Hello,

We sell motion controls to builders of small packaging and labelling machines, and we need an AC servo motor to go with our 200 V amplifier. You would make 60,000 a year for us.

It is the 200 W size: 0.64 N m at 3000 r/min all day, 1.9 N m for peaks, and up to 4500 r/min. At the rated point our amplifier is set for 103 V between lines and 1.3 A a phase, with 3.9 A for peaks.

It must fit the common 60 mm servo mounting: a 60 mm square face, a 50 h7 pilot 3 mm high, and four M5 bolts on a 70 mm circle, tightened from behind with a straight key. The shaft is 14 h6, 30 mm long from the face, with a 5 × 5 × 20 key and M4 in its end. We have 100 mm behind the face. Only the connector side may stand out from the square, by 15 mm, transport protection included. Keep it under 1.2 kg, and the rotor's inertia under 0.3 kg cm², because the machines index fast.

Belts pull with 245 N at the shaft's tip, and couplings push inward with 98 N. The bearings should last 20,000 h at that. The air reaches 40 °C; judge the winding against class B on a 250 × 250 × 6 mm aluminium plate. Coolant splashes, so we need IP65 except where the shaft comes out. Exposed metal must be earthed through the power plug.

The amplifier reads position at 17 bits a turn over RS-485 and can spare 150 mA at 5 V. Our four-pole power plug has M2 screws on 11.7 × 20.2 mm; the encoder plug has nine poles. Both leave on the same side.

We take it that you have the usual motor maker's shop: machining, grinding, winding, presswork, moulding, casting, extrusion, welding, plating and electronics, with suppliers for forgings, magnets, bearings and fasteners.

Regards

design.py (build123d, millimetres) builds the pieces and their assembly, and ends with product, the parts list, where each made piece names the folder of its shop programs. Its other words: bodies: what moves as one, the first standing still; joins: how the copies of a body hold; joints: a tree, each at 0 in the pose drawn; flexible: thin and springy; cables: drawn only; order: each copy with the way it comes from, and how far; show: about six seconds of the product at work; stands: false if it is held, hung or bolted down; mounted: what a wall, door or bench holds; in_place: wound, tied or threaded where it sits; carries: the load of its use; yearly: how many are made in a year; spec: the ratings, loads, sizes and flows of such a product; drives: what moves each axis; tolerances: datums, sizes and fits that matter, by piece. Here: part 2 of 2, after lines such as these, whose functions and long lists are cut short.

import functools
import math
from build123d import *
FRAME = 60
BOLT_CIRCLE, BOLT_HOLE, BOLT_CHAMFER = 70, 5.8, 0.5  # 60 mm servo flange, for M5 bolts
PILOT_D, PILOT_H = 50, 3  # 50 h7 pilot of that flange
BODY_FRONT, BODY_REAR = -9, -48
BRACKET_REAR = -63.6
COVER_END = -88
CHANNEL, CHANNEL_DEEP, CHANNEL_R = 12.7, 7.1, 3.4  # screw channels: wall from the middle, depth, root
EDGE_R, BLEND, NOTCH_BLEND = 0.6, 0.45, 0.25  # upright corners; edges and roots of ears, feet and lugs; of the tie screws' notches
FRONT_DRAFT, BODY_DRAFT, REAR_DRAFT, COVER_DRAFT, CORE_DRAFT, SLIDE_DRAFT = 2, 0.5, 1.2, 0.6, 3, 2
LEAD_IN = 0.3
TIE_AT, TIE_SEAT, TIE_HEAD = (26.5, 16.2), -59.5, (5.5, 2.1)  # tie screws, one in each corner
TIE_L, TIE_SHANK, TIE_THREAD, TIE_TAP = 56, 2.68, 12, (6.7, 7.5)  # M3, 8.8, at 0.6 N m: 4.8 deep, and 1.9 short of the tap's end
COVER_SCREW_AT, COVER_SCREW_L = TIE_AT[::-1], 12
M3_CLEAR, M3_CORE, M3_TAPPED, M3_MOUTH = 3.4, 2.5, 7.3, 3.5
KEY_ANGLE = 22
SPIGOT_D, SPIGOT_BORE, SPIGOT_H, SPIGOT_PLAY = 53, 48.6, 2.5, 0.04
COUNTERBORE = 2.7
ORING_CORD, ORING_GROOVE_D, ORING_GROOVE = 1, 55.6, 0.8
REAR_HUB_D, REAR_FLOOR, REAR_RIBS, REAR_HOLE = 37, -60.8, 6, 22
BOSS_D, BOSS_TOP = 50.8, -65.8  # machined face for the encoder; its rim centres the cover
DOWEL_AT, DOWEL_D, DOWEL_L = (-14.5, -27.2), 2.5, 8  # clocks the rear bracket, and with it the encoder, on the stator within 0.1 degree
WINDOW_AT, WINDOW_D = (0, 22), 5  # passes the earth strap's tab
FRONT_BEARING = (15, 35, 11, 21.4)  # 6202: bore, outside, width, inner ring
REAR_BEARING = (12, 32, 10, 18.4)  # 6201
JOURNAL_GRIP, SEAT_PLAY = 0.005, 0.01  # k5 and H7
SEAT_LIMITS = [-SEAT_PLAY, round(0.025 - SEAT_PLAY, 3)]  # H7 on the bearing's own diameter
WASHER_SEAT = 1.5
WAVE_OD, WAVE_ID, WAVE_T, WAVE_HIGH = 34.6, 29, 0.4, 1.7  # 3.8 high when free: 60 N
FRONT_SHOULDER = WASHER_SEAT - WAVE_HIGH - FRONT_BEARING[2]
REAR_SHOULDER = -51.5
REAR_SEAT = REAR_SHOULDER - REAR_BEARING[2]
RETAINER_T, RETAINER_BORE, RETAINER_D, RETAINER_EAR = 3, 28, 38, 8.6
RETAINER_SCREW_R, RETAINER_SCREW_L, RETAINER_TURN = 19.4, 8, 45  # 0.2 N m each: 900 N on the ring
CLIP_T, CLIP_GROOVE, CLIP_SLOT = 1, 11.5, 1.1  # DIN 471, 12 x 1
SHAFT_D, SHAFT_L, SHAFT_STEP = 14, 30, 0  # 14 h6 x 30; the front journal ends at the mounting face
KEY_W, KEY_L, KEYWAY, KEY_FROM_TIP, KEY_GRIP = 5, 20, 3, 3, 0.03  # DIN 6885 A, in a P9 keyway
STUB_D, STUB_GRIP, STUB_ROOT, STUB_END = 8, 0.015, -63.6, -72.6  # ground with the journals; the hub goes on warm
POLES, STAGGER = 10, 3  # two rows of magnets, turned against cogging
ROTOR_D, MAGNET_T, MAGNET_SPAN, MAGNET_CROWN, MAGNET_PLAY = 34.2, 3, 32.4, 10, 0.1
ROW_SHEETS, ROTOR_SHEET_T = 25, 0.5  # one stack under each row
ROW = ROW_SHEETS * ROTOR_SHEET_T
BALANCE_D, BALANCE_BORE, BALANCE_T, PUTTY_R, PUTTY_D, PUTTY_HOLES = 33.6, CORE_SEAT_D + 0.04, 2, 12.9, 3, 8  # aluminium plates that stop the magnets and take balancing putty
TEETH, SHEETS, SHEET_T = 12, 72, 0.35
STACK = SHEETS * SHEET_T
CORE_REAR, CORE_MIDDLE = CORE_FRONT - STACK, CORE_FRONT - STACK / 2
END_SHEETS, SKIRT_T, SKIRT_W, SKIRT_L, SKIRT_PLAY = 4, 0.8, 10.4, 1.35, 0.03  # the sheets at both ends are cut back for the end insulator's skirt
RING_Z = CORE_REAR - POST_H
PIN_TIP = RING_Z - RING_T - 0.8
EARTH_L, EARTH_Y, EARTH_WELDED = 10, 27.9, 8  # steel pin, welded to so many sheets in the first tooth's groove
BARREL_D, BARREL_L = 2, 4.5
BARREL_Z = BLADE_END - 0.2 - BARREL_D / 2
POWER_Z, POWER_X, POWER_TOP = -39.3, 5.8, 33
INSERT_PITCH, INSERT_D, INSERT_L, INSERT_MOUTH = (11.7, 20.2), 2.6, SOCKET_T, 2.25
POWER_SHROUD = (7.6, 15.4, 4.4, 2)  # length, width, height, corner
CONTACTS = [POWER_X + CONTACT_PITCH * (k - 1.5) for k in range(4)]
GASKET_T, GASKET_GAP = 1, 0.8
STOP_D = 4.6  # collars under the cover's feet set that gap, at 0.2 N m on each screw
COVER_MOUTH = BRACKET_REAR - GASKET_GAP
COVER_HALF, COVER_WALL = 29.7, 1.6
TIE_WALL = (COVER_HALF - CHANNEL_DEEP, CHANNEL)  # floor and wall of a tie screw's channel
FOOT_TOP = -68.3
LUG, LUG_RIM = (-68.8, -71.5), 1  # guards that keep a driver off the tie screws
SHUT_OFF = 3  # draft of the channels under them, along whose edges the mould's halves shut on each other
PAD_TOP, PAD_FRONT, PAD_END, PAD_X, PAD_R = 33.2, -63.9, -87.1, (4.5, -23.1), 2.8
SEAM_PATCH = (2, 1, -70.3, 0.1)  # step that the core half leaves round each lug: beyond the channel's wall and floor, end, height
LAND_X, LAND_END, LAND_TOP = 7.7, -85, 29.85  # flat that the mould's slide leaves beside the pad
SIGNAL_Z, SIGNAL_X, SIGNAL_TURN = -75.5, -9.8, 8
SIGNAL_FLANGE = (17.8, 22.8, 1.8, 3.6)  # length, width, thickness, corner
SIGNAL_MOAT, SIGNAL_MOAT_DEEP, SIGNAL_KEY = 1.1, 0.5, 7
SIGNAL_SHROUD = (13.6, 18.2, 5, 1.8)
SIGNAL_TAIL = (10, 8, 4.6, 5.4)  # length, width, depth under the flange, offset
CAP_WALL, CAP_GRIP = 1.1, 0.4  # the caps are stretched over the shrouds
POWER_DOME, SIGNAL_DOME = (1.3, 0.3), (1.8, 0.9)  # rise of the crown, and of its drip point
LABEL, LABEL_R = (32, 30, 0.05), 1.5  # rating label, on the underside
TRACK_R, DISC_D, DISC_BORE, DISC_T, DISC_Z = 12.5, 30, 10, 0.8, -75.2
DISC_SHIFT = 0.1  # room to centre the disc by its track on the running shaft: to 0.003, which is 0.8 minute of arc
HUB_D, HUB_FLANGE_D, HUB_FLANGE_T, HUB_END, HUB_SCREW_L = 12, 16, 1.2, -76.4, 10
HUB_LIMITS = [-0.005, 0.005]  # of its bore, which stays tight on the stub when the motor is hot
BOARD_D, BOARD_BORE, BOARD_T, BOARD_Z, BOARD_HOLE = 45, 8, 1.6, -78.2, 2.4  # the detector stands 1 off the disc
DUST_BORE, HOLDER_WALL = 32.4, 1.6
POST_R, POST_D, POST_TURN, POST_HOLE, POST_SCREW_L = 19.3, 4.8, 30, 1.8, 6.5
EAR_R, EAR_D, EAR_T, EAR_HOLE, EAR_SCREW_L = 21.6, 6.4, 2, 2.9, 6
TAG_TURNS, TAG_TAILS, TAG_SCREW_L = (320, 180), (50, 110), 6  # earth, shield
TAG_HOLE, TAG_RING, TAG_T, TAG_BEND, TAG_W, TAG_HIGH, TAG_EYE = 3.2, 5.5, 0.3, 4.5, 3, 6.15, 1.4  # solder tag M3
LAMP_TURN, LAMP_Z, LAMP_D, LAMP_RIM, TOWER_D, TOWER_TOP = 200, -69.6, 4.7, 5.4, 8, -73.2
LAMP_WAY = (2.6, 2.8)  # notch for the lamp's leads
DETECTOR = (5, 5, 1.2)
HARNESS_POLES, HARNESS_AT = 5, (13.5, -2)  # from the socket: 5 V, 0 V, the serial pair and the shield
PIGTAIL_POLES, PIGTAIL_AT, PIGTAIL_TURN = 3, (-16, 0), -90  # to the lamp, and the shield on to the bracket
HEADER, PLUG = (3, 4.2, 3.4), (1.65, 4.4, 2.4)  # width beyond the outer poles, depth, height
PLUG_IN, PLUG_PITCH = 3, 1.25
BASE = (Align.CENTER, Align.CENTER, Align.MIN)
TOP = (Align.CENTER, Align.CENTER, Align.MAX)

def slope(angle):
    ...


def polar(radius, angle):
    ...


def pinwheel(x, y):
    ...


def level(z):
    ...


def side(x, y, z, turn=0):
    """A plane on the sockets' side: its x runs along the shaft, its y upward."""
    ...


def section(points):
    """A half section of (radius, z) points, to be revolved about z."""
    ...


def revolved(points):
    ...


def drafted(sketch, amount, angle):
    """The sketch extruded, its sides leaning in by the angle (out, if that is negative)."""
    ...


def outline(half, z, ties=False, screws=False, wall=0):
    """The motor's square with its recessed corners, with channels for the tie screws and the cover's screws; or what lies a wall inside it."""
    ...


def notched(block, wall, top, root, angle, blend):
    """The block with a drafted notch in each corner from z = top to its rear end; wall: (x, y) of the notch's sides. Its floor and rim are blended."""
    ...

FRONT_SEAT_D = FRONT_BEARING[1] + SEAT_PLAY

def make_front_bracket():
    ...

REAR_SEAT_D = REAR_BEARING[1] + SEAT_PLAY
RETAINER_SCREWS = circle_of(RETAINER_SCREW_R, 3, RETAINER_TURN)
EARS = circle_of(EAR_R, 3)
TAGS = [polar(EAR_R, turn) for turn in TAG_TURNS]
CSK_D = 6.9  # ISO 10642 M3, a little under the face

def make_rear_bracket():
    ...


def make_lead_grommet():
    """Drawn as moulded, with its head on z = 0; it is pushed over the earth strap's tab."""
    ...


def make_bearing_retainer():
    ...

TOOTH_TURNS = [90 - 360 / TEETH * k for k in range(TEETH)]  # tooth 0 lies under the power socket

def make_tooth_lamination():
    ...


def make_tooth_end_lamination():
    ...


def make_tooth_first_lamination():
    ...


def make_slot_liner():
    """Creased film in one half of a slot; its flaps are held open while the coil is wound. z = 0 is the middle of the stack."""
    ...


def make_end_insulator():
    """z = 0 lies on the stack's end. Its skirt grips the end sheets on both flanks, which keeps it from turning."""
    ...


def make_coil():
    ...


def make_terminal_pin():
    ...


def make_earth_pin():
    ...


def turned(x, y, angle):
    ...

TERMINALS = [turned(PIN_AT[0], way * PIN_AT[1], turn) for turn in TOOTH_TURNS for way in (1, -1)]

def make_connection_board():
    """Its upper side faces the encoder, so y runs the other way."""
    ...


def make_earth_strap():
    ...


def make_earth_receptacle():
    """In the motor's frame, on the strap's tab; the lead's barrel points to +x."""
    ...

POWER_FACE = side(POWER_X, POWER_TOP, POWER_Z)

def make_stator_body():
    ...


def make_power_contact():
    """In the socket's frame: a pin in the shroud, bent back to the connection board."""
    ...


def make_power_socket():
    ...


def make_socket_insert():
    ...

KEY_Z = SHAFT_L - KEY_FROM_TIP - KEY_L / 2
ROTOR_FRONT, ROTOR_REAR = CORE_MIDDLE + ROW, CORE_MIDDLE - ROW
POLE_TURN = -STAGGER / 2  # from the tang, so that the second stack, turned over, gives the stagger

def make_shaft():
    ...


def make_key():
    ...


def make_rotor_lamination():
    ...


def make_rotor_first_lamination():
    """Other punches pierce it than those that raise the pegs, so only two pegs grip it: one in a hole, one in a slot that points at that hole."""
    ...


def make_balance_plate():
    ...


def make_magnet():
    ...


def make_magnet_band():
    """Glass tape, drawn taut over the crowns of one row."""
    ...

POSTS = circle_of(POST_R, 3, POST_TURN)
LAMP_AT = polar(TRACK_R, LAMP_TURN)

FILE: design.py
HUB_BORE_END = STUB_END - 0.5


def make_disc_hub():
    bore, body, flange, spigot, c = STUB_D / 2, HUB_D / 2, HUB_FLANGE_D / 2, DISC_BORE / 2 - DISC_SHIFT, LEAD_IN
    with BuildPart() as hub:
        revolve(section([(bore + 0.5, STUB_ROOT), (body - c, STUB_ROOT), (body, STUB_ROOT - c), (body, DISC_Z + HUB_FLANGE_T), (flange, DISC_Z + HUB_FLANGE_T),
                         (flange, DISC_Z), (spigot, DISC_Z), (spigot, HUB_END + c), (spigot - c, HUB_END), (M3_CLEAR / 2, HUB_END),
                         (M3_CLEAR / 2, HUB_BORE_END), (bore, HUB_BORE_END), (bore, STUB_ROOT - 0.5)]), Axis.Z)
    return hub.part


def make_code_disc():
    with BuildPart() as disc:
        Cylinder(DISC_D / 2, DISC_T, align=TOP)
        Hole(DISC_BORE / 2)
        chamfer(disc.edges().filter_by(GeomType.CIRCLE).sort_by(SortBy.RADIUS)[:2], 0.15)
    return disc.part


HOLDER_H, HOLDER_SPIGOT = BOSS_TOP - BOARD_Z, 2


def holder_hollows():
    """What is cored from the holder's underside: the lamp's seat, the way for its leads, and the feet of the posts."""
    seat, tower = BOSS_TOP - LAMP_Z, BOSS_TOP - TOWER_TOP
    with BuildPart() as cores:
        with Locations(Location((LAMP_AT[0], -LAMP_AT[1], 0), -LAMP_TURN)):
            add(revolved([(0, 0), (LAMP_RIM / 2 + 0.15, 0), (LAMP_RIM / 2 + 0.05, seat), (LAMP_D / 2 + 0.1, seat), (LAMP_D / 2 + 0.06, tower), (0, tower)]))
            with Locations((3.5, 0, 0)):
                Box(7, *LAMP_WAY, align=BASE)
            Box(TOWER_D, TOWER_D, HOLDER_SPIGOT, align=TOP)
        with Locations(*[(x, -y, 0) for x, y in POSTS]):
            Cone(1.1, 1, HOLDER_H - POST_SCREW_L - 1, align=BASE)
    return cores.part


def make_encoder_holder():
    """z = 0 lies on the rear bracket, and the posts rise from it, so y runs the other way."""
    w, lean, rim, tower = HOLDER_WALL, slope(1), HOLDER_H - 0.3, BOSS_TOP - TOWER_TOP
    inner, hole = DUST_BORE / 2, REAR_HOLE / 2 - 0.04
    with BuildPart() as holder:
        # spigot, floor and dust ring
        revolve(section([(hole - w, 0), (hole - w + 0.1, -HOLDER_SPIGOT), (hole - LEAD_IN, -HOLDER_SPIGOT), (hole, LEAD_IN - HOLDER_SPIGOT), (hole, 0),
                         (inner + w + rim * lean, 0), (inner + w, rim), (inner, rim), (inner - rim * lean, w + 0.5), (inner - rim * lean - 0.5, w), (hole - w + 0.1, w)]), Axis.Z)
        with BuildSketch():
            with PolarLocations(EAR_R - 2, 3):
                SlotCenterToCenter(4, EAR_D)
            Circle(inner + w / 2, mode=Mode.SUBTRACT)
        extrude(amount=EAR_T)
        with Locations(*[(x, -y) for x, y in POSTS]):
            Cone(POST_D / 2 + HOLDER_H * lean, POST_D / 2, HOLDER_H, align=BASE)
        with Locations((LAMP_AT[0], -LAMP_AT[1])):
            Cone(TOWER_D / 2 + tower * lean, TOWER_D / 2, tower, align=BASE)
        add(holder_hollows(), mode=Mode.SUBTRACT)
        with Locations(*[(x, -y, EAR_T) for x, y in EARS]):
            Hole(EAR_HOLE / 2, EAR_T)
        with Locations(*[(x, -y, HOLDER_H) for x, y in POSTS]):
            Cone(POST_HOLE / 2 - 0.06, POST_HOLE / 2, POST_SCREW_L - 0.5, align=TOP, mode=Mode.SUBTRACT)
    return holder.part


def board_outline():
    """The encoder board as the motor's frame sees it."""
    with BuildSketch() as disc:
        Circle(BOARD_D / 2)
        Circle(BOARD_BORE / 2, mode=Mode.SUBTRACT)
    return disc.sketch


def make_encoder_board():
    """Its upper side faces the cover's end, so y runs the other way."""
    with BuildPart() as board:
        with BuildSketch():
            add(mirror(board_outline(), Plane.XZ, mode=Mode.PRIVATE))
        extrude(amount=BOARD_T)
        with Locations(*[(x, -y) for x, y in POSTS]):
            Hole(BOARD_HOLE / 2)
    return board.part


def make_lamp():
    """TO-46 can with a lens; the rim's upper face is z = 0."""
    with BuildPart() as lamp:
        Cylinder(LAMP_D / 2, 3.4, align=BASE)
        Cylinder(LAMP_RIM / 2, 0.3, align=TOP)
        with Locations((0, 0, 2.1)):
            Sphere(2.3, arc_size1=0)
        with GridLocations(0, 1.4, 1, 2):
            Cylinder(0.2, 1.2, align=TOP)
    return lamp.part


def make_detector():
    with BuildPart() as chip:
        Box(*DETECTOR, align=BASE)
    return chip.part


def make_header(poles):
    """The mouth faces +y."""
    span = PLUG_PITCH * (poles - 1)
    with BuildPart() as header:
        Box(span + HEADER[0], *HEADER[1:], align=BASE)
        with Locations((0, HEADER[1] / 2, HEADER[2] / 2)):
            Box(span + PLUG[0], 2 * PLUG_IN, PLUG[2], mode=Mode.SUBTRACT)
            with Locations((0, 0, PLUG[2] / 2)):  # keyway
                Box(2, 2 * PLUG_IN, 0.6, mode=Mode.SUBTRACT)
    return header.part


def make_plug(poles):
    with BuildPart() as plug:
        with Locations((0, HEADER[1] / 2 - PLUG_IN + PLUG[1] / 2, HEADER[2] / 2)):
            Box(PLUG_PITCH * (poles - 1) + PLUG[0], *PLUG[1:])
            with Locations((0, 0, PLUG[2] / 2)):
                Box(1.8, PLUG[1], 0.5)
    return plug.part


def make_solder_tag():
    """Its tail is bent upright."""
    with BuildPart() as tag:
        Cylinder(TAG_RING / 2, TAG_T, align=BASE)
        Box(TAG_BEND, TAG_W, TAG_T, align=(Align.MIN, Align.CENTER, Align.MIN))
        Hole(TAG_HOLE / 2)
        with BuildSketch(Plane.YZ.offset(TAG_BEND)):
            Rectangle(TAG_W, TAG_HIGH, align=(Align.CENTER, Align.MIN))
            with Locations((0, TAG_HIGH)):
                Circle(TAG_W / 2)
                Circle(TAG_EYE / 2, mode=Mode.SUBTRACT)
        extrude(amount=TAG_T / 2, both=True)
    return tag.part


# ================================================================ cover
SIGNAL_FACE = side(SIGNAL_X, PAD_TOP, SIGNAL_Z, SIGNAL_TURN)


def cover_room():
    with BuildPart() as room:
        add(drafted(outline(COVER_HALF, COVER_MOUTH, True, True, COVER_WALL), COVER_END + COVER_WALL - COVER_MOUTH, COVER_DRAFT))
        fillet(room.edges().group_by(Axis.Z)[0], 0.35)
    return room.part


def under_lugs():
    """The channels between the mouth and the lugs, which open toward the mouth, and the hollow in each lug."""
    channels = pinwheel(*[at + FRAME / 4 for at in TIE_WALL])
    with BuildPart() as ways:
        with BuildSketch(level(LUG[0])):
            with Locations(*channels):
                RectangleRounded(FRAME / 2, FRAME / 2, CHANNEL_R)
        extrude(amount=COVER_MOUTH - LUG[0], taper=-SHUT_OFF)
        with BuildSketch(level(LUG[0])):
            with Locations(*channels):
                RectangleRounded(FRAME / 2 - LUG_RIM, FRAME / 2 - LUG_RIM, CHANNEL_R - LUG_RIM / 2)
            add(outline(COVER_HALF, 0, wall=LUG_RIM), mode=Mode.INTERSECT)
        extrude(amount=-LUG_RIM)
    return ways.part


def under_pad():
    """Where the pad overhangs the corner, its underside has draft toward both ends."""
    with BuildPart() as room:
        with BuildSketch(Plane.YZ.offset(-CHANNEL + EDGE_R)):
            Polygon((0, COVER_MOUTH), (0, COVER_END - 5), (COVER_HALF + 0.3, COVER_END - 5), (COVER_HALF - 0.1, LUG[0]), (COVER_HALF, COVER_MOUTH), align=None)
        extrude(amount=FRAME / 2, dir=(-1, 0, 0))
    return room.part


def encoder_pad():
    top, low = PAD_X
    edge = SIGNAL_FLANGE[1] / 2 + SIGNAL_MOAT  # the slanted edge runs along the socket
    def slant(z):
        return SIGNAL_X - edge / math.cos(math.radians(SIGNAL_TURN)) - (z - SIGNAL_Z) * slope(SIGNAL_TURN)
    knee = SIGNAL_Z + (slant(SIGNAL_Z) - low) / slope(SIGNAL_TURN)
    with BuildPart() as pad:
        with BuildSketch(side(0, PAD_TOP, 0)) as plan:
            Polygon((PAD_END, top), (PAD_END, slant(PAD_END)), (knee, low), (PAD_FRONT, low), (PAD_FRONT, top), align=None)
            fillet([v for v in plan.vertices() if v.Y == top or abs(v.X - PAD_FRONT) < 1e-6 or abs(v.Y - top) < 1e-6], PAD_R)
        extrude(amount=COVER_HALF - 1 - PAD_TOP, taper=-SLIDE_DRAFT)
        with BuildSketch(side(LAND_X / 2, LAND_TOP, (LAND_END + COVER_MOUTH) / 2)):
            Rectangle(COVER_MOUTH - LAND_END, LAND_X)
        extrude(amount=-1)
        add(under_pad(), mode=Mode.SUBTRACT)
        with Locations((0, 0, COVER_MOUTH)):  # its front overhangs the gasket
            Box(FRAME, 2 * LAND_TOP, FRAME, align=BASE, mode=Mode.SUBTRACT)
    return pad.part


def socket_pocket():
    """Moat, pocket and window for the encoder socket."""
    length, width, thick, corner = SIGNAL_FLANGE
    with BuildPart() as pocket:
        with BuildSketch(SIGNAL_FACE.offset(-SIGNAL_MOAT_DEEP)):
            with Locations((0, -0.5)):
                RectangleRounded(length + 2 * SIGNAL_MOAT, width + 2 * SIGNAL_MOAT + 1, corner + SIGNAL_MOAT)
        extrude(amount=SIGNAL_MOAT_DEEP)
        with BuildSketch(SIGNAL_FACE.offset(-thick)):
            RectangleRounded(length + 0.1, width + 0.1, corner)
        extrude(amount=thick, taper=-1)
        with BuildSketch(SIGNAL_FACE.offset(-thick - SIGNAL_TAIL[2])):
            with Locations((0, SIGNAL_TAIL[3])):
                RectangleRounded(SIGNAL_TAIL[0] + 0.1, SIGNAL_TAIL[1] + 0.1, 1)
        extrude(amount=SIGNAL_TAIL[2], taper=-1)
    return pocket.part


def seam_patches():
    beside, below, end, high = SEAM_PATCH
    with BuildPart() as patches:
        add(drafted(outline(COVER_HALF, COVER_MOUTH, wall=-high), end - COVER_MOUTH, COVER_DRAFT))
        with BuildSketch(level(COVER_MOUTH)):
            with Locations(*pinwheel(TIE_WALL[0] - below + FRAME / 8, TIE_WALL[1] - beside + FRAME / 8)):
                Rectangle(FRAME / 4, FRAME / 4)
        extrude(amount=end - COVER_MOUTH, taper=COVER_DRAFT, mode=Mode.INTERSECT)
    return patches.part


def cover_skin():
    block = drafted(outline(COVER_HALF, COVER_MOUTH), COVER_END - COVER_MOUTH, COVER_DRAFT)
    for wall, top in ((TIE_WALL[::-1], FOOT_TOP), (TIE_WALL, LUG[1])):  # channels behind the screws' feet, and behind the lugs
        lean = (COVER_MOUTH - top) * slope(COVER_DRAFT)
        block = notched(block, [at - lean for at in wall], top, CHANNEL_R + lean, COVER_DRAFT, BLEND)
    with BuildPart() as skin:
        add(block)
        fillet(skin.edges().group_by(Axis.Z)[0], 0.3)
        add(seam_patches())
        add(under_lugs(), mode=Mode.SUBTRACT)
        add(encoder_pad())
    return skin.part


def make_encoder_cover():
    with BuildPart() as cover:
        add(cover_skin())
        add(cover_room(), mode=Mode.SUBTRACT)
        add(socket_pocket(), mode=Mode.SUBTRACT)
        with Locations(*[(x, y, BRACKET_REAR) for x, y in pinwheel(*COVER_SCREW_AT)]):
            Cylinder(STOP_D / 2, GASKET_GAP, align=TOP)
            Cone(M3_CLEAR / 2, M3_CLEAR / 2 + 0.05, BRACKET_REAR - FOOT_TOP, align=TOP, mode=Mode.SUBTRACT)
    return cover.part


def make_cover_gasket():
    """Drawn as moulded; the cover's screws squeeze it to GASKET_GAP."""
    with BuildPart() as gasket:
        extrude(outline(COVER_HALF - 0.05, 0, ties=True), amount=GASKET_T)
        Hole(BOSS_D / 2 + 0.05)
        with Locations(*pinwheel(*COVER_SCREW_AT)):
            Hole(STOP_D / 2)
    return gasket.part


def make_encoder_socket():
    length, width, thick, corner = SIGNAL_FLANGE
    with BuildPart() as socket:
        with BuildSketch():
            RectangleRounded(length, width, corner)
        extrude(amount=-thick)
        with Locations((length / 2, 0, 0)):  # key
            Box(2 * SIGNAL_MOAT - 0.2, SIGNAL_KEY, SIGNAL_MOAT_DEEP, align=TOP)
        with BuildSketch(level(-thick)):
            with Locations((0, SIGNAL_TAIL[3])):
                RectangleRounded(*SIGNAL_TAIL[:2], 1)
        extrude(amount=-SIGNAL_TAIL[2])
        with BuildSketch():
            RectangleRounded(*SIGNAL_SHROUD[:2], SIGNAL_SHROUD[3])
        extrude(amount=SIGNAL_SHROUD[2])
        with BuildSketch():
            with Locations((0, 2)):
                RectangleRounded(SIGNAL_SHROUD[0] - 3, SIGNAL_SHROUD[1] - 7, 1.5)
        extrude(amount=SIGNAL_SHROUD[2], mode=Mode.SUBTRACT)
        with Locations((0, SIGNAL_TAIL[3] - 2, 0)):  # nine contacts
            with GridLocations(2.5, 2.5, 3, 3):
                Cylinder(0.35, SIGNAL_SHROUD[2] - 1, align=BASE)
        with Locations((0, 2 - SIGNAL_SHROUD[1] / 2 + 0.4, SIGNAL_SHROUD[2])):
            with GridLocations(SIGNAL_SHROUD[0] - 5, 0, 2, 1):
                Hole(2 / 2, 4)  # M2, for the plug
    return socket.part


def cap(shroud, dome):
    length, width, high, corner = shroud
    rise, drip = dome
    a, b, r = length + 2 * CAP_WALL, width + 2 * CAP_WALL, corner + CAP_WALL
    # (height over the shroud, share of the breadth that is left)
    rows = [(-0.6, 1), (0, 0.99), (0.6, 0.95), (CAP_WALL, 0.86), (CAP_WALL + 0.35 * rise, 0.68), (CAP_WALL + 0.62 * rise, 0.48), (CAP_WALL + 0.85 * rise, 0.3),
            (CAP_WALL + rise + 0.2 * drip, 0.17), (CAP_WALL + rise + 0.7 * drip, 0.1), (CAP_WALL + rise + drip, 0.03)]
    with BuildPart() as soft:
        for z, share in rows:
            with BuildSketch(level(high + z)):
                across = a * share
                RectangleRounded(across, across + (b - a) * min(1, share / 0.86) ** 0.8, min(r * share**0.35, 0.46 * across))
        loft()
        with BuildSketch(level(high + rows[0][0])):
            RectangleRounded(a, b, r)
        extrude(amount=-high - rows[0][0], taper=-1)
        with BuildSketch():
            RectangleRounded(length - CAP_GRIP, width - CAP_GRIP, corner - CAP_GRIP / 2)
        extrude(amount=high, taper=1, mode=Mode.SUBTRACT)
    return soft.part


def make_power_cap():
    return cap(POWER_SHROUD, POWER_DOME)


def make_encoder_cap():
    return cap(SIGNAL_SHROUD, SIGNAL_DOME)


def make_rating_label():
    with BuildPart() as label:
        with BuildSketch():
            RectangleRounded(*LABEL[:2], LABEL_R)
        extrude(amount=LABEL[2])
    return label.part


# ================================================================ standard parts
def ball_track(bore, outside, width, play=0):
    with BuildPart() as track:
        with Locations((0, 0, width / 2)):
            Torus((bore + outside) / 4, 0.14 * (outside - bore) - play)
    return track.part


def make_inner_ring(bore, outside, width, ring):
    with BuildPart() as inner:
        Cylinder(ring / 2, width, align=BASE)
        Hole(bore / 2)
        add(ball_track(bore, outside, width), mode=Mode.SUBTRACT)
    return inner.part


def make_outer_ring(bore, outside, width, ring):
    """With its seals, which lie behind the ring's faces, and its balls, which run in the inner ring's groove."""
    land, seal, c = outside / 2 - 2, ring / 2 + 0.05, LEAD_IN
    with BuildPart() as outer:
        revolve(section([(seal, c), (land, c), (land, 0), (outside / 2 - c, 0), (outside / 2, c), (outside / 2, width - c), (outside / 2 - c, width),
                         (land, width), (land, width - c), (seal, width - c)]), Axis.Z)
        add(ball_track(bore, outside, width, 0.02))
    return outer.part


def make_wave_washer():
    wave = (WAVE_HIGH - WAVE_T) / 2
    def rim(d):
        return Edge.make_spline([(*polar(d / 2, a), wave + wave * math.cos(math.radians(3 * a))) for a in range(0, 360, 10)], periodic=True)
    with BuildPart() as washer:
        extrude(Face.make_surface_from_curves(rim(WAVE_ID), rim(WAVE_OD)), amount=WAVE_T, dir=(0, 0, 1))
    return washer.part


def make_circlip():
    inner, back, lug, gap = CLIP_GROOVE / 2, 1.8, 3.3, 3.3
    with BuildPart() as clip:
        with BuildSketch():
            with Locations((0, 0.2 * back)):
                Circle(inner + 0.8 * back)
            with Locations((0, -0.6 * inner)):
                Rectangle(gap + 2 * lug, inner + lug, align=(Align.CENTER, Align.MAX))
            Circle(inner + lug, mode=Mode.INTERSECT)
            Circle(inner, mode=Mode.SUBTRACT)
            Rectangle(gap, 2 * (inner + lug), align=(Align.CENTER, Align.MAX), mode=Mode.SUBTRACT)
            with Locations((-gap, -6.6), (gap, -6.6)):
                Circle(0.85, mode=Mode.SUBTRACT)
        extrude(amount=CLIP_T)
    return clip.part


def make_dowel():
    with BuildPart() as dowel:
        Cylinder(DOWEL_D / 2, DOWEL_L, align=BASE)
        chamfer(dowel.edges().filter_by(GeomType.CIRCLE), 0.1 * DOWEL_D)
    return dowel.part


def make_oring():
    with BuildPart() as ring:
        Torus((SPIGOT_D + ORING_CORD) / 2, ORING_CORD / 2)
    return ring.part

def make_pan_screw(d, length, head, high):
    with BuildPart() as screw:
        Cylinder(head / 2, high, align=BASE)
        fillet(screw.edges().sort_by(Axis.Z)[-1], 0.6 * high)
        fillet(screw.edges().sort_by(Axis.Z)[0], 0.12 * high)
        Cylinder(d / 2, length, align=TOP)
        chamfer(screw.edges().sort_by(Axis.Z)[0], 0.1 * d)
        with BuildSketch(level(high)):  # cross recess
            Rectangle(0.5 * head, 0.12 * head)
            Rectangle(0.12 * head, 0.5 * head)
        extrude(amount=-0.6 * high, mode=Mode.SUBTRACT)
    return screw.part


def make_tie_screw():
    """The shank keeps the size of the blank on which the thread is rolled."""
    with BuildPart() as screw:
        add(make_pan_screw(TIE_SHANK, TIE_L, *TIE_HEAD))
        revolve(section([(0, TIE_THREAD - TIE_L), (3 / 2, TIE_THREAD - TIE_L), (3 / 2, LEAD_IN - TIE_L), (3 / 2 - LEAD_IN, -TIE_L), (0, -TIE_L)]), Axis.Z)
    return screw.part


def make_socket_screw(length, countersunk=False):
    """M3: ISO 4762, or ISO 10642."""
    head = [(0, 0), (3.36, 0), (1.5, -1.86)] if countersunk else [(0, 3), (2.5, 3), (2.75, 2.75), (2.75, 0), (1.5, 0)]
    with BuildPart() as screw:
        revolve(section([*head, (1.5, LEAD_IN - length), (1.5 - LEAD_IN, -length), (0, -length)]), Axis.Z)
        with BuildSketch(level(head[0][1])):
            RegularPolygon(1 if countersunk else 1.25, 6, major_radius=False)
        extrude(amount=-1.3, mode=Mode.SUBTRACT)
    return screw.part


SPRING_WASHER, FLAT_WASHER = (3.1, 5.9, 0.7), (3.2, 6, 0.5)  # JIS B 1251 and ISO 7092, M3


def make_washer(bore, outside, thick, split=False):
    with BuildPart() as washer:
        Cylinder(outside / 2, thick, align=BASE)
        Hole(bore / 2)
        chamfer(washer.edges().filter_by(GeomType.CIRCLE).sort_by(SortBy.RADIUS)[-2:], 0.15 * thick)
        if split:
            with Locations(Location((outside / 2, 0, thick / 2), (30, 0, 0))):
                Box(outside / 2, 0.2, 4 * thick, mode=Mode.SUBTRACT)
    return washer.part


# ================================================================ places
MOTOR = Location(Plane(origin=(0, 0, FRAME / 2), x_dir=(0, 0, 1), z_dir=(1, 0, 0)))
ROTOR = MOTOR * Rot(0, 0, KEY_ANGLE)
FLIP = Rot(180, 0, 0)
TOOTH = [MOTOR * Pos(0, 0, CORE_MIDDLE) * Rot(0, 0, turn) for turn in TOOTH_TURNS]
ROWS = [ROTOR * Pos(0, 0, ROTOR_REAR), ROTOR * Pos(0, 0, ROTOR_FRONT) * FLIP]
MAGNET_ROWS = [row * Pos(0, 0, MAGNET_PLAY / 2) * Rot(0, 0, POLE_TURN) for row in ROWS]
FULL_SHEETS = range(END_SHEETS, SHEETS - END_SHEETS)  # counted from the rear
CUT_SHEETS = [n for n in range(SHEETS - 1) if n not in FULL_SHEETS]
POWER, SIGNAL = MOTOR * Location(POWER_FACE), MOTOR * Location(SIGNAL_FACE)


def rearward(x, y, z, turn=0):
    """A place whose +z points away from the shaft's tip."""
    return MOTOR * Pos(x, y, z) * Rot(0, 0, turn) * FLIP


if __name__ == "__main__":
    full_sheet, end_sheet, first_sheet = make_tooth_lamination(), make_tooth_end_lamination(), make_tooth_first_lamination()
    liner, insulator, coil = make_slot_liner(), make_end_insulator(), make_coil()
    terminal, contact, insert = make_terminal_pin(), make_power_contact(), make_socket_insert()
    rotor_sheet, rotor_first, plate = make_rotor_lamination(), make_rotor_first_lamination(), make_balance_plate()
    magnet, band, oring = make_magnet(), make_magnet_band(), make_oring()
    spring_washer, flat_washer = make_washer(*SPRING_WASHER, split=True), make_washer(*FLAT_WASHER)
    tie_screw, cover_screw = make_tie_screw(), make_pan_screw(3, COVER_SCREW_L, 5.6, 2.4)
    holder_screw, board_screw = make_pan_screw(2.5, EAR_SCREW_L, 5, 2.1), make_pan_screw(2.2, POST_SCREW_L, 4, 1.8)
    retainer_screw = make_socket_screw(RETAINER_SCREW_L, countersunk=True)
    tag, tag_screw = make_solder_tag(), make_pan_screw(3, TAG_SCREW_L, 5.6, 2.4)
    body_middle = (BODY_FRONT + BODY_REAR) / 2
    assembly = Compound(children=[
        MOTOR * make_front_bracket(),  # Front bracket-1
        MOTOR * make_stator_body(),  # Stator body-1
        MOTOR * make_rear_bracket(),  # Rear bracket-1
        MOTOR * make_encoder_cover(),  # Encoder cover-1
        MOTOR * Pos(0, 0, BRACKET_REAR - GASKET_T) * make_cover_gasket(),  # Cover gasket-1
        *[MOTOR * Pos(0, 0, z) * oring for z in (BODY_FRONT + ORING_GROOVE / 2, BODY_REAR - ORING_GROOVE / 2)],  # O-ring
        *[tooth * Pos(0, 0, n * SHEET_T - STACK / 2) * full_sheet for tooth in TOOTH for n in FULL_SHEETS],  # Tooth lamination
        *[tooth * Pos(0, 0, n * SHEET_T - STACK / 2) * end_sheet for tooth in TOOTH for n in CUT_SHEETS],  # Tooth end lamination
        *[tooth * Pos(0, 0, STACK / 2 - SHEET_T) * first_sheet for tooth in TOOTH],  # Tooth first lamination
        *[tooth * half * liner for tooth in TOOTH for half in (Pos(), FLIP)],  # Slot liner
        *[tooth * end * Pos(0, 0, STACK / 2) * insulator for tooth in TOOTH for end in (Pos(), FLIP)],  # End insulator
        *[MOTOR * Pos(x, y, PIN_TIP) * terminal for x, y in TERMINALS],  # Terminal pin
        *[tooth * coil for tooth in TOOTH],  # Coil
        rearward(0, 0, RING_Z) * make_connection_board(),  # Connection board-1
        MOTOR * Pos(0, EARTH_Y, PIN_TIP) * make_earth_pin(),  # Earth pin-1
        MOTOR * make_earth_strap(),  # Earth strap-1
        MOTOR * make_earth_receptacle(),  # Earth receptacle-1
        MOTOR * Pos(*DOWEL_AT, BODY_REAR - DOWEL_L / 2) * make_dowel(),  # Dowel-1
        POWER * make_power_socket(),  # Power socket-1
        *[POWER * Pos(0, x - POWER_X, 0) * contact for x in CONTACTS],  # Power contact
        *[POWER * place * insert for place in GridLocations(*INSERT_PITCH, 2, 2)],  # Socket insert
        POWER * make_power_cap(),  # Power cap-1
        MOTOR * Pos((BODY_REAR - body_middle) * -slope(BODY_DRAFT) - FRAME / 2, 0, body_middle) * Rot(0, BODY_DRAFT - 90, 0) * make_rating_label(),  # Rating label-1
        ROTOR * make_shaft(),  # Shaft-1
        ROTOR * Pos(SHAFT_D / 2 - KEYWAY, 0, KEY_Z) * Rot(0, 90, 0) * make_key(),  # Key-1
        *[row * Pos(0, 0, n * ROTOR_SHEET_T) * rotor_sheet for row in ROWS for n in range(ROW_SHEETS - 1)],  # Rotor lamination
        *[row * Pos(0, 0, ROW - ROTOR_SHEET_T) * rotor_first for row in ROWS],  # Rotor first lamination
        *[row * Pos(0, 0, -BALANCE_T) * plate for row in ROWS],  # Balance plate
        *[row * Rot(0, 0, 360 / POLES * k) * magnet for row in MAGNET_ROWS for k in range(POLES)],  # Magnet
        *[row * band for row in MAGNET_ROWS],  # Magnet band
        ROTOR * Pos(0, 0, FRONT_SHOULDER) * make_inner_ring(*FRONT_BEARING),  # Front bearing inner-1
        MOTOR * Pos(0, 0, FRONT_SHOULDER) * make_outer_ring(*FRONT_BEARING),  # Front bearing outer-1
        MOTOR * Pos(0, 0, WASHER_SEAT - WAVE_HIGH) * make_wave_washer(),  # Wave washer-1
        ROTOR * Pos(0, 0, REAR_SEAT) * make_inner_ring(*REAR_BEARING),  # Rear bearing inner-1
        MOTOR * Pos(0, 0, REAR_SEAT) * make_outer_ring(*REAR_BEARING),  # Rear bearing outer-1
        ROTOR * Pos(0, 0, REAR_SEAT - CLIP_T) * make_circlip(),  # Circlip-1
        MOTOR * Pos(0, 0, REAR_SHOULDER) * make_bearing_retainer(),  # Bearing retainer-1
        *[MOTOR * Pos(x, y, REAR_SHOULDER + RETAINER_T - CSK_D / 2 + 3.36) * retainer_screw for x, y in RETAINER_SCREWS],  # Retainer screw
        *[rearward(x, y, TIE_SEAT, 180) * spring_washer for x, y in pinwheel(*TIE_AT)],  # Spring washer
        *[rearward(x, y, TIE_SEAT - SPRING_WASHER[2]) * tie_screw for x, y in pinwheel(*TIE_AT)],  # Tie screw
        rearward(*WINDOW_AT, BOSS_TOP) * make_lead_grommet(),  # Lead grommet-1
        rearward(0, 0, BOSS_TOP) * make_encoder_holder(),  # Encoder holder-1
        *[rearward(x, y, BOSS_TOP - EAR_T) * holder_screw for x, y in EARS],  # Holder screw
        rearward(*LAMP_AT, LAMP_Z, LAMP_TURN) * make_lamp(),  # Encoder LED-1
        ROTOR * make_disc_hub(),  # Disc hub-1
        ROTOR * Pos(0, 0, DISC_Z) * make_code_disc(),  # Code disc-1
        rearward(0, 0, HUB_END, KEY_ANGLE) * make_socket_screw(HUB_SCREW_L),  # Hub screw-1
        rearward(0, 0, BOARD_Z) * make_encoder_board(),  # Encoder board-1
        MOTOR * Pos(*LAMP_AT, BOARD_Z) * Rot(0, 0, LAMP_TURN) * make_detector(),  # Photo detector-1
        rearward(*HARNESS_AT, BOARD_Z - BOARD_T) * make_header(HARNESS_POLES),  # Board header-1
        rearward(*HARNESS_AT, BOARD_Z - BOARD_T) * make_plug(HARNESS_POLES),  # Harness plug-1
        rearward(*PIGTAIL_AT, BOARD_Z - BOARD_T, PIGTAIL_TURN) * make_header(PIGTAIL_POLES),  # Pigtail header-1
        rearward(*PIGTAIL_AT, BOARD_Z - BOARD_T, PIGTAIL_TURN) * make_plug(PIGTAIL_POLES),  # Pigtail plug-1
        *[rearward(x, y, BOARD_Z - BOARD_T) * board_screw for x, y in POSTS],  # Board screw
        *[rearward(x, y, BOSS_TOP, tail) * tag for (x, y), tail in zip(TAGS, TAG_TAILS)],  # Solder tag
        *[rearward(x, y, BOSS_TOP - TAG_T - SPRING_WASHER[2]) * tag_screw for x, y in TAGS],  # Tag screw
        SIGNAL * make_encoder_socket(),  # Encoder socket-1
        SIGNAL * make_encoder_cap(),  # Encoder cap-1
        *[rearward(x, y, FOOT_TOP) * flat_washer for x, y in pinwheel(*COVER_SCREW_AT)],  # Flat washer
        *[rearward(x, y, FOOT_TOP - FLAT_WASHER[2], 180) * spring_washer for x, y in pinwheel(*COVER_SCREW_AT)],  # Spring washer
        *[rearward(x, y, FOOT_TOP - FLAT_WASHER[2] - SPRING_WASHER[2]) * cover_screw for x, y in pinwheel(*COVER_SCREW_AT)],  # Cover screw
        *[rearward(x, y, BOSS_TOP - TAG_T) * spring_washer for x, y in TAGS],  # Spring washer
    ])


# ================================================================ product
def spot(x, y, z):
    return [round(v, 2) for v in (MOTOR * Pos(x, y, z)).position]


def heading(x, y, z):
    return [round(v, 3) for v in (z, -y, x)]


def copies(name, count, first=1):
    return [f"{name}-{n}" for n in range(first, first + count)]


def put(names, way, travel):
    return {"put": [names] if isinstance(names, str) else names, "from": heading(*way), "travel": travel}


def made(name, material, finish, **more):
    return {name: {"folder": name.lower().replace(" ", "_"), "material": material, "finish": finish, **more}}


def limits(d, z, size, **more):
    """The limits of a round face, on its size as drawn."""
    return {"at": [0, round(d / 2, 3), round(z, 2)], "size": size, **more}


def wire(d, colour, *points):
    return {"d": d, "finish": f"{colour} plastic", "through": [["stator", spot(*at), heading(*way)] for at, way in points]}


FORE, AFT, OUT = (0, 0, 1), (0, 0, -1), (0, 1, 0)
MOULDING_COMPOUND = "BMC: mineral- and glass-filled polyester for encapsulating motors, 0.9 W/m K or more, class F, V0, no shrinkage, moulded at 135 C and 7 MPa"


def tooth_stack(k):
    """The sheets of one tooth, from the rear."""
    cut = copies("Tooth end lamination", len(CUT_SHEETS), len(CUT_SHEETS) * k + 1)
    return [*cut[:END_SHEETS], *copies("Tooth lamination", len(FULL_SHEETS), len(FULL_SHEETS) * k + 1), *cut[END_SHEETS:], f"Tooth first lamination-{k + 1}"]


STACKS = [tooth_stack(k) for k in range(TEETH)]
ROTOR_STACKS = [[*copies("Rotor lamination", ROW_SHEETS - 1, (ROW_SHEETS - 1) * k + 1), f"Rotor first lamination-{k + 1}"] for k in range(2)]
SOCKET_UNIT = ["Power socket-1", *copies("Power contact", 4), *copies("Socket insert", 4)]
MOULDED_IN = [*sum(STACKS, []), *copies("Slot liner", 2 * TEETH), *copies("End insulator", 2 * TEETH), *copies("Terminal pin", 2 * TEETH),
              *copies("Coil", TEETH), "Connection board-1", "Earth pin-1", "Earth strap-1", *SOCKET_UNIT]
POWER_SOCKET = "power socket, 4 poles, 250 V 6.5 A, IP65, bent solder tails and four M2 inserts"
HARNESS, PIGTAIL = (f"wire-to-board connector, {poles} poles, {PLUG_PITCH} mm pitch, keyed, 1 A" for poles in (HARNESS_POLES, PIGTAIL_POLES))


def stacked(name, sheets, way):
    """The stamping die does these steps, one at each stroke, and the stack leaves it as one part."""
    return {"group": name, "steps": [put(sheet, way, 2) for sheet in sheets[::-1]]}


def tooth_steps(k):
    across = polar(1, TOOTH_TURNS[k] + 90)
    return [put(f"@stack {k}", AFT, 5), *[put("Earth pin-1", OUT, 3)] * (k == 0),
            put(f"End insulator-{2 * k + 1}", FORE, 5), put(f"End insulator-{2 * k + 2}", AFT, 12),
            put(f"Slot liner-{2 * k + 1}", (*across, 0), 8), put(f"Slot liner-{2 * k + 2}", (-across[0], -across[1], 0), 8),
            put(copies("Terminal pin", 2, 2 * k + 1), AFT, 6), {"put": [f"Coil-{k + 1}"], "in_place": "wound"}]


def with_washers(screw, *washers):
    """A screw that comes with its washers on it."""
    return {"group": screw.lower(), "steps": [put(screw, AFT, 2), *[put(washer, FORE, TIE_L + 2) for washer in washers]]}


def magnet_way(n):
    return (*polar(1, KEY_ANGLE + (POLE_TURN + 360 / POLES * n) * (1 if n < POLES else -1)), 0)


SOCKET_BACK = PAD_TOP - SIGNAL_FLANGE[2] - SIGNAL_TAIL[2]
LOOP_Z = COVER_END + COVER_WALL + 2.2  # slack lies over the board, so that the cover can be lifted


def into_socket(aside):
    x = SIGNAL_X + SIGNAL_TAIL[3] - 0.4 - aside
    return ((x - 1.5, 14, LOOP_Z + 0.3), (0.3, 1, 0.05)), ((x, SOCKET_BACK, SIGNAL_Z - 3.6), (0, 1, 0.4))


def out_of_plug(at, turn, aside):
    """Where a wire leaves its plug, and its way."""
    x, y = turned(aside, PLUG_IN - HEADER[1] / 2 - PLUG[1], turn)
    return (at[0] + x, at[1] + y, BOARD_Z - BOARD_T - HEADER[2] / 2), (*polar(1, turn - 90), 0)


def harness_wire(n, colour):
    """From the plug, once round over the board, to the socket's tail."""
    aside = PLUG_PITCH * (n - (HARNESS_POLES - 1) / 2)
    return wire(0.8, colour, out_of_plug(HARNESS_AT, 0, aside), ((1, -14.5 - aside, LOOP_Z), (-1, 0, 0)), ((-10 - aside, -2, LOOP_Z), OUT), *into_socket(aside))


def tag_eye(n):
    way = polar(1, TAG_TAILS[n])
    return (TAGS[n][0] + TAG_BEND * way[0], TAGS[n][1] + TAG_BEND * way[1], BOSS_TOP - TAG_HIGH), (*way, 0)


def earth_lead():
    """0.5 mm2, crimped in the receptacle; it runs round the holder's post to its tag."""
    eye, (x, y, _) = tag_eye(0)
    round_holder = [((*polar(EAR_R + 2.1, angle), BARREL_Z), (*polar(1, angle - 90), 0)) for angle in (50, 25, 0)]
    return wire(1.4, "#8fb31d", ((BARREL_L, WINDOW_AT[1], BARREL_Z), (1, 0, 0)), *round_holder, (eye, (-x, -y, 0)))


def shield_wire():
    """From the pigtail's plug, round the board's edge, to its tag."""
    return wire(0.8, "grey", out_of_plug(PIGTAIL_AT, PIGTAIL_TURN, -PLUG_PITCH), ((-BOARD_D / 2 - 2.5, 2.4, BOARD_Z + 0.5), FORE), (tag_eye(1)[0], (0.4, 0.2, 1)))


def lamp_wire(n, colour):
    """From the pigtail's plug, round the board's edge and under the holder, to the lamp."""
    low, way, inward = BOSS_TOP - LAMP_WAY[1] / 2 + 0.4, 0.7 * (2 * n - 1), (*polar(-1, LAMP_TURN), 0)
    return wire(0.4, colour, out_of_plug(PIGTAIL_AT, PIGTAIL_TURN, n * PLUG_PITCH), ((-BOARD_D / 2 - 2, -2.5 - n * PLUG_PITCH, BOARD_Z), (0, -0.5, 1)),
                ((*turned(BOARD_D / 2 + 1, way, LAMP_TURN), low - 3), FORE), ((*turned(DUST_BORE / 2 + 3, way, LAMP_TURN), low), inward),
                ((*turned(TRACK_R + 2, way, LAMP_TURN), low), inward), ((*turned(TRACK_R, way, LAMP_TURN), LAMP_Z + 1.2), AFT))


product = {
    "name": "AC servo motor, 200 W, 60 mm frame",
    "yearly": 60000,
    "pieces": {
        **made("Front bracket", "aluminium A380", "cast aluminium"),
        **made("Rear bracket", "aluminium A380", "cast aluminium"),
        **made("Stator body", "bakelite", "#34333d plastic", grade=MOULDING_COMPOUND),
        **made("Encoder cover", "PBT-GF30", "#34333d plastic"),
        **made("Cover gasket", "rubber NBR", "black rubber"),
        **made("Tooth lamination", "electrical steel M270-35A", "steel"),
        **made("Tooth end lamination", "electrical steel M270-35A", "steel"),
        **made("Tooth first lamination", "electrical steel M270-35A", "steel"),
        **made("Slot liner", "PET", "#efe9d2 plastic", flexible=True),  # biaxially oriented electrical film, class B
        **made("End insulator", "PBT-GF30 V0", "#e6dfc6 plastic"),
        **made("Terminal pin", "brass C260", "tin"),
        **made("Earth pin", "cold-heading steel C10C", "tin"),
        **made("Earth strap", "brass C260", "tin"),
        **made("Connection board", "FR4", "green plastic"),
        **made("Shaft", "steel C45", "bright steel"),
        **made("Rotor lamination", "electrical steel M400-50A", "steel"),
        **made("Rotor first lamination", "electrical steel M400-50A", "steel"),
        **made("Balance plate", "aluminium 5052-H32", "aluminium"),
        **made("Bearing retainer", "steel DC01", "zinc steel"),
        **made("Tie screw", "bolt steel 23MnB4", "zinc steel"),
        **made("Lead grommet", "rubber NBR", "black rubber"),
        **made("Encoder holder", "PBT-GF30", "#ddd5c0 plastic"),
        **made("Disc hub", "aluminium 6061-T6", "aluminium"),
        **made("Encoder board", "FR4", "green plastic"),
        **made("Power cap", "TPE", "#1d1d25 plastic"),
        **made("Encoder cap", "TPE", "#1d1d25 plastic"),
        **made("Rating label", "PET", "#b9bcc2 plastic", flexible=True),
        "Coil": {"bought": "enamelled copper wire 0.425 mm, grade 2, 200 C, 5.9 m for 80 turns", "material": "copper", "finish": "copper", "grams": 7.6},
        "Power socket": {"bought": POWER_SOCKET, "material": "PBT-GF30 V0", "finish": "#26262e plastic", "grams": 2.2},
        "Power contact": {"bought": POWER_SOCKET, "material": "brass", "finish": "gold", "grams": 0.1},
        "Socket insert": {"bought": POWER_SOCKET, "material": "brass", "finish": "nickel", "grams": 0.07},
        "Encoder socket": {"bought": "encoder socket, 9 poles, 30 V 1 A, IP65, panel mounting", "material": "PBT-GF30", "finish": "#34333d plastic", "grams": 3.5},
        "Magnet": {"bought": "arc magnet NdFeB N42SH, 9 x 3 x 12.4, nickel-plated, not yet magnetised", "material": "neodymium", "finish": "nickel", "grams": 2.3},
        "Magnet band": {"bought": "glass-fibre banding tape with epoxy, 12.4 x 0.2", "material": "glass fabric", "finish": "#cfd2a4 plastic", "grams": 0.45, "flexible": True},
        "Front bearing inner": {"bought": "BEARING 6202"},  # both bearings are sealed, have C3 play for their tight journals, and are a quarter lighter than their solid rings
        "Front bearing outer": {"bought": "BEARING 6202"},
        "Rear bearing inner": {"bought": "BEARING 6201"},
        "Rear bearing outer": {"bought": "BEARING 6201"},
        "Wave washer": {"bought": "wave spring washer for bearing 6202, 34.6 x 29 x 0.4, 60 N", "material": "spring steel", "finish": "bright steel", "grams": 0.878, "flexible": True},
        "Circlip": {"bought": "shaft circlip DIN 471 12 x 1, groove 11.5 x 1.1", "material": "spring steel", "finish": "blackened spring steel", "grams": 0.496},
        "Key": {"bought": "parallel key DIN6885 A 5 x 5 x 20, steel C45", "material": "steel C45", "finish": "steel", "grams": 3.71},
        "Dowel": {"bought": f"ISO2338 {DOWEL_D}x{DOWEL_L}"},
        "O-ring": {"bought": f"ORING {SPIGOT_D}x{ORING_CORD}"},
        "Cover screw": {"bought": f"ISO7045 M3x{COVER_SCREW_L}", "finish": "zinc steel"},
        "Retainer screw": {"bought": f"ISO10642 M3x{RETAINER_SCREW_L}"},
        "Hub screw": {"bought": f"ISO4762 M3x{HUB_SCREW_L}"},
        "Holder screw": {"bought": f"ISO7045 M2.5x{EAR_SCREW_L}"},
        "Tag screw": {"bought": f"ISO7045 M3x{TAG_SCREW_L}"},
        "Board screw": {"bought": f"TAPPING 2.2x{POST_SCREW_L}"},
        "Spring washer": {"bought": "spring lock washer M3, JIS B 1251, 3.1 x 5.9 x 0.7", "material": "zinc steel", "finish": "zinc steel", "grams": 0.105},
        "Flat washer": {"bought": "small washer ISO 7092 M3, 3.2 x 6 x 0.5", "material": "zinc steel", "finish": "zinc steel", "grams": 0.08},
        "Code disc": {"bought": "code disc, chromium on glass, 512 lines with index and pole tracks, 30 x 10 x 0.8", "material": "glass", "finish": "chrome", "grams": 1.3},
        "Encoder LED": {"bought": "infrared LED 850 nm with collimating lens, TO-46, 1.5 V 30 mA", "material": "steel", "finish": "gold", "grams": 0.3},
        "Photo detector": {"bought": "phased-array photo sensor, sine, cosine, index and pole signals, 3.3 V 10 mA, 5 x 5", "material": "epoxy", "finish": "#3a4660 plastic", "grams": 0.1},
        "Board header": {"bought": HARNESS + ", header", "material": "PA6", "finish": "#f0ead8 plastic", "grams": 0.2},
        "Harness plug": {"bought": HARNESS + ", plug", "material": "PA6", "finish": "#e08a2c plastic", "grams": 0.1},
        "Pigtail header": {"bought": PIGTAIL + ", header", "material": "PA6", "finish": "#f0ead8 plastic", "grams": 0.15},
        "Pigtail plug": {"bought": PIGTAIL + ", plug", "material": "PA6", "finish": "#e08a2c plastic", "grams": 0.07},
        "Earth receptacle": {"bought": "flag receptacle for a 2.8 x 0.8 tab, with catch, crimp barrel 0.5 mm2", "material": "brass, tinned", "finish": "tinned", "grams": 0.25},
        "Solder tag": {"bought": "solder tag M3, tail bent up 90 deg", "material": "brass, tinned", "finish": "tinned", "grams": 0.105},
    },
    "tolerances": {
        "Shaft": {"features": [
            limits(SHAFT_D, KEY_Z, "h6", position=0.02),
            {"at": [SHAFT_D / 2 - KEYWAY / 2, 0, SHAFT_L - KEY_FROM_TIP], "size": "JS9"},  # keyway, P9 on the key's width
            limits(FRONT_BEARING[0] + JOURNAL_GRIP, FRONT_SHOULDER + FRONT_BEARING[2] / 2, "js5"),  # both journals are k5 on the bearing's bore
            limits(REAR_BEARING[0] + JOURNAL_GRIP, REAR_SEAT + REAR_BEARING[2] / 2, "js5"),
            limits(STUB_D + STUB_GRIP, (STUB_ROOT + STUB_END) / 2, "js5")]},
        "Disc hub": {"features": [limits(STUB_D, (STUB_ROOT + STUB_END) / 2, HUB_LIMITS)]},
        "Front bracket": {"features": [
            limits(PILOT_D, PILOT_H / 2, "h7", position=0.03),
            limits(FRONT_SEAT_D, FRONT_SHOULDER + FRONT_BEARING[2] / 2, SEAT_LIMITS),
            limits(SPIGOT_D + SPIGOT_PLAY, BODY_FRONT + COUNTERBORE / 2, "JS7")]},
        "Rear bracket": {"features": [
            limits(REAR_SEAT_D, REAR_SEAT + REAR_BEARING[2] / 2, SEAT_LIMITS),
            limits(SPIGOT_D + SPIGOT_PLAY, BODY_REAR - COUNTERBORE / 2, "JS7")]},
        "Stator body": {"features": [limits(SPIGOT_D, z, "js7") for z in (BODY_FRONT + SPIGOT_H / 2, BODY_REAR - SPIGOT_H / 2)]},
    },
    "bodies": {
        "stator": ["Front bracket-1"],
        "rotor": ["Shaft-1", "Key-1", *sum(ROTOR_STACKS, []), *copies("Balance plate", 2), *copies("Magnet", 2 * POLES), *copies("Magnet band", 2),
                  "Front bearing inner-1", "Rear bearing inner-1", "Circlip-1", "Disc hub-1", "Code disc-1", "Hub screw-1"],
    },
    "joints": [{"name": "shaft", "type": "hinge", "on": "stator", "moves": "rotor", "at": spot(0, 0, 0), "axis": heading(*FORE)}],
    # Four coils of 80 turns a phase give at the shaft, with hot magnets and after saturation, leakage and drag,
    # 0.65 N m at 1.3 A and 1.94 N m at 3.9 A; 4500 r/min at most.
    # At rated load they lose 19 W and reach 92 C in air of 40 C, on the usual 250 x 250 x 6 plate; class B allows 130 C.
    "drives": [{"joint": "shaft", "by": ["Coil-1", "Magnet-1"], "rated": 0.64, "peak": 1.9, "speed": 27000, "brake": False}],
    "joins": [
        *[[a, b, "crimp"] for stack in STACKS + ROTOR_STACKS for a, b in zip(stack, stack[1:])],  # interlocked by their pegs in the die
        # The wound teeth are clamped round a mandrel, and joined by laser seams on the yoke's back, 0.5 deep and 1.8 from the film.
        *[[STACKS[k - 1][SHEETS // 2], STACKS[k][SHEETS // 2], "weld"] for k in range(TEETH)],
        *[["Stator body-1", name, "overmould"] for name in MOULDED_IN],
        *[[f"Terminal pin-{n + 1}", f"End insulator-{n // 2 * 2 + 2}", "press"] for n in range(2 * TEETH)],
        *[[f"Terminal pin-{n + 1}", f"Coil-{n // 2 + 1}", "solder"] for n in range(2 * TEETH)],
        *[[name, "Connection board-1", "solder"] for name in [*copies("Terminal pin", 2 * TEETH), "Earth pin-1", *copies("Power contact", 4)]],
        *[["Earth pin-1", sheet, "weld"] for sheet in STACKS[0][:EARTH_WELDED]],  # by laser, before the insulators go on
        *[["Earth strap-1", name, "solder"] for name in ("Power contact-1", "Earth pin-1")],  # through its eyes, and held there by the moulding
        ["Dowel-1", "Rear bracket-1", "press"],
        *[[name, "Shaft-1", "glue"] for name in [*sum(ROTOR_STACKS, []), *copies("Balance plate", 2)]],
        ["Key-1", "Shaft-1", "press"], ["Disc hub-1", "Shaft-1", "press"],
        ["Front bearing inner-1", "Shaft-1", "press"], ["Rear bearing inner-1", "Shaft-1", "press"], ["Circlip-1", "Shaft-1", "snap"],
        *[[f"Magnet-{n + 1}", f"Balance plate-{n // POLES + 1}", "glue"] for n in range(2 * POLES)],
        *[[f"Magnet band-{n // POLES + 1}", f"Magnet-{n + 1}", "glue"] for n in range(2 * POLES)],
        ["Code disc-1", "Disc hub-1", "glue"], ["Encoder LED-1", "Encoder holder-1", "glue"],
        # thread-locker, which a hand tool undoes
        ["Hub screw-1", "Shaft-1", "glue"], *[[name, "Rear bracket-1", "glue"] for name in [*copies("Retainer screw", 3), *copies("Holder screw", 3)]],
        ["Photo detector-1", "Encoder board-1", "solder"], ["Board header-1", "Encoder board-1", "solder"], ["Pigtail header-1", "Encoder board-1", "solder"],
        # the connectors' own spring grip
        ["Harness plug-1", "Board header-1", "press"], ["Pigtail plug-1", "Pigtail header-1", "press"], ["Earth receptacle-1", "Earth strap-1", "press"],
        ["Encoder socket-1", "Encoder cover-1", "glue"], ["Rating label-1", "Stator body-1", "glue"],
        ["Lead grommet-1", "Rear bracket-1", "press"], ["Power cap-1", "Power socket-1", "press"], ["Encoder cap-1", "Encoder socket-1", "press"],
    ],
    # Power: three phases from the amplifier, 1.3 A (3.9 A peak), by the power socket and the connection board to the twelve coils in star.
    # It is set for 103 V at the rated point; the motor needs 107 V by calculation, before the winding's inductance, and the buyer has still to be asked.
    # A phase has 2.9 ohm; its back EMF and the amplifier's current control set the current.
    # Earth: the socket's first contact, by a brass strap of 2.2 mm2 to a pin that is welded to the core, and on to its tab behind the rear bracket;
    # from there by the green-yellow lead to a screw of its own in that bracket. The four tie screws carry it on to the flange.
    # Encoder: 5 V, 0.1 A at most, from the amplifier by the encoder socket and the red and black wires; 3.3 V from the board's regulator.
    # The RS-485 pair (blue, white) carries position and temperature; the grey wire is the shield.
    # A pigtail on the board's second plug feeds the LED and ties the shield to the bracket, so that one plug frees the cover and one the board.
    # There is no brake or fan. Fuse, overload protection and stop circuit lie in the amplifier.
    "cables": [
        *[harness_wire(n, colour) for n, colour in enumerate(("red", "black", "blue", "white", "grey"))],
        lamp_wire(1, "orange"), lamp_wire(0, "brown"),
        earth_lead(), shield_wire(),
    ],
    "order": [
        *[stacked(f"stack {k}", STACKS[k], AFT) for k in range(TEETH)],
        stacked("rear row", ROTOR_STACKS[0], AFT), stacked("front row", ROTOR_STACKS[1], FORE),
        *[{"group": f"tooth {k}", "steps": tooth_steps(k)} for k in range(TEETH)],
        {"group": "wound stator", "steps": [
            *[put(f"@tooth {k}", AFT, 45) for k in range(TEETH)],
            put("Connection board-1", AFT, 5), put(SOCKET_UNIT, FORE, 45), put("Earth strap-1", AFT, 5),
            put("Stator body-1", FORE, 75)]},  # it is moulded round them
        {"group": "holder", "steps": [put("Encoder holder-1", AFT, 5), put("Encoder LED-1", FORE, 12)]},
        {"group": "board", "steps": [put("Encoder board-1", AFT, 5), put("Photo detector-1", FORE, 5), put(["Board header-1", "Pigtail header-1"], AFT, 5)]},
        {"group": "cover", "steps": [put("Encoder cover-1", AFT, 5), put("Encoder socket-1", OUT, 12)]},
        # The fixed bearing is clamped in its bracket on the bench, with the retainer and its screws in full view.
        {"group": "rear end", "steps": [
            put("Rear bracket-1", AFT, 5), put("Dowel-1", FORE, 6), put(["Rear bearing inner-1", "Rear bearing outer-1"], FORE, 16),
            put("Bearing retainer-1", FORE, 6), put(copies("Retainer screw", 3), FORE, 12)]},
        # The magnets are laid between the ribs and banded, then magnetised in a fixture that is keyed on the keyway, and the rotor is balanced.
        # The rear end is pressed on by its inner ring, through the bracket's bore, and then the warm hub; the shaft's tip stands on the anvil, so no ball takes the force.
        {"group": "rotor", "steps": [
            put("Shaft-1", AFT, 5), put("Balance plate-2", AFT, 62), put("@front row", AFT, 60), put("@rear row", AFT, 48), put("Balance plate-1", AFT, 35),
            *[put(f"Magnet-{n + 1}", magnet_way(n), 8) for n in range(2 * POLES)],
            *[{"put": [name], "in_place": "wound"} for name in copies("Magnet band", 2)],
            put(["Front bearing inner-1", "Front bearing outer-1"], FORE, 45), put("@rear end", AFT, 30), put("Circlip-1", AFT, 14),
            put("Disc hub-1", AFT, 18), put("Hub screw-1", AFT, 14)]},
        *[with_washers(f"Tie screw-{n}", f"Spring washer-{n}") for n in range(1, 5)],
        *[with_washers(f"Cover screw-{n}", f"Spring washer-{n + 4}", f"Flat washer-{n}") for n in range(1, 5)],
        *[with_washers(f"Tag screw-{n}", f"Spring washer-{n + 8}") for n in (1, 2)],
        put("Front bracket-1", AFT, 5), put("Wave washer-1", AFT, 14), put("O-ring-1", AFT, 5), put("@wound stator", AFT, 8),
        put("O-ring-2", AFT, 28), put("@rotor", AFT, 105), *[put(f"@tie screw-{n}", AFT, 65) for n in (1, 3, 2, 4)],
        put("Lead grommet-1", AFT, 12), put("@holder", AFT, 16), put(copies("Holder screw", 3), AFT, 20),
        put(copies("Solder tag", 2), AFT, 16), put("@tag screw-1", AFT, 20), put("@tag screw-2", AFT, 20), put("Earth receptacle-1", AFT, 12),
        # Centring and phasing: the disc is laid in light-curing glue on the fitted hub. While the shaft turns in its own bearings under a microscope,
        # a vacuum finger shifts the disc until its track runs true within 0.003, and turns its index onto the keyway's line; then the glue is cured.
        put("Code disc-1", AFT, 8),
        put("@board", AFT, 6), put(copies("Board screw", 3), AFT, 10), put("Pigtail plug-1", (-1, 0, 0), 5),
        put("Cover gasket-1", AFT, 22), put("Harness plug-1", (0, -1, 0), 6), put("@cover", AFT, 25), *[put(f"@cover screw-{n}", AFT, 32) for n in (1, 3, 2, 4)],
        # The closed motor is driven on the test stand, and what is left of the angle between index and back EMF is stored in the encoder's memory.
        put("Key-1", (*polar(1, KEY_ANGLE), 0), 6), put("Rating label-1", (-1, 0, 0), 3), put(["Power cap-1", "Encoder cap-1"], OUT, 8),
    ],
    "show": [{"move": {"shaft": 90}, "seconds": 0.8}, {"move": {"shaft": -90}, "seconds": 1}, {"move": {"shaft": 990}, "seconds": 2.5, "steady": True},
             {"move": {"shaft": 720}, "seconds": 1.7}],
    "stands": False,
    "mounted": ["Front bracket-1"],
    "carries": [{"on": ["Shaft-1"], "newtons": 245}, {"on": ["Shaft-1"], "newtons": 98, "way": heading(*AFT)}],
    "spec": {"grams": 1000, "size": [SHAFT_L - COVER_END, None, FRAME], "mates": [["Front bracket-1", f"PCD {BOLT_CIRCLE}"], ["Shaft-1", "M4"]],
             "volts": 103, "watts": 200, "ip": 65, "loads": [{"joint": "shaft", "newton_metres": 1.9}]},  # IP65 leaves out the shaft's passage, which has no oil seal
}
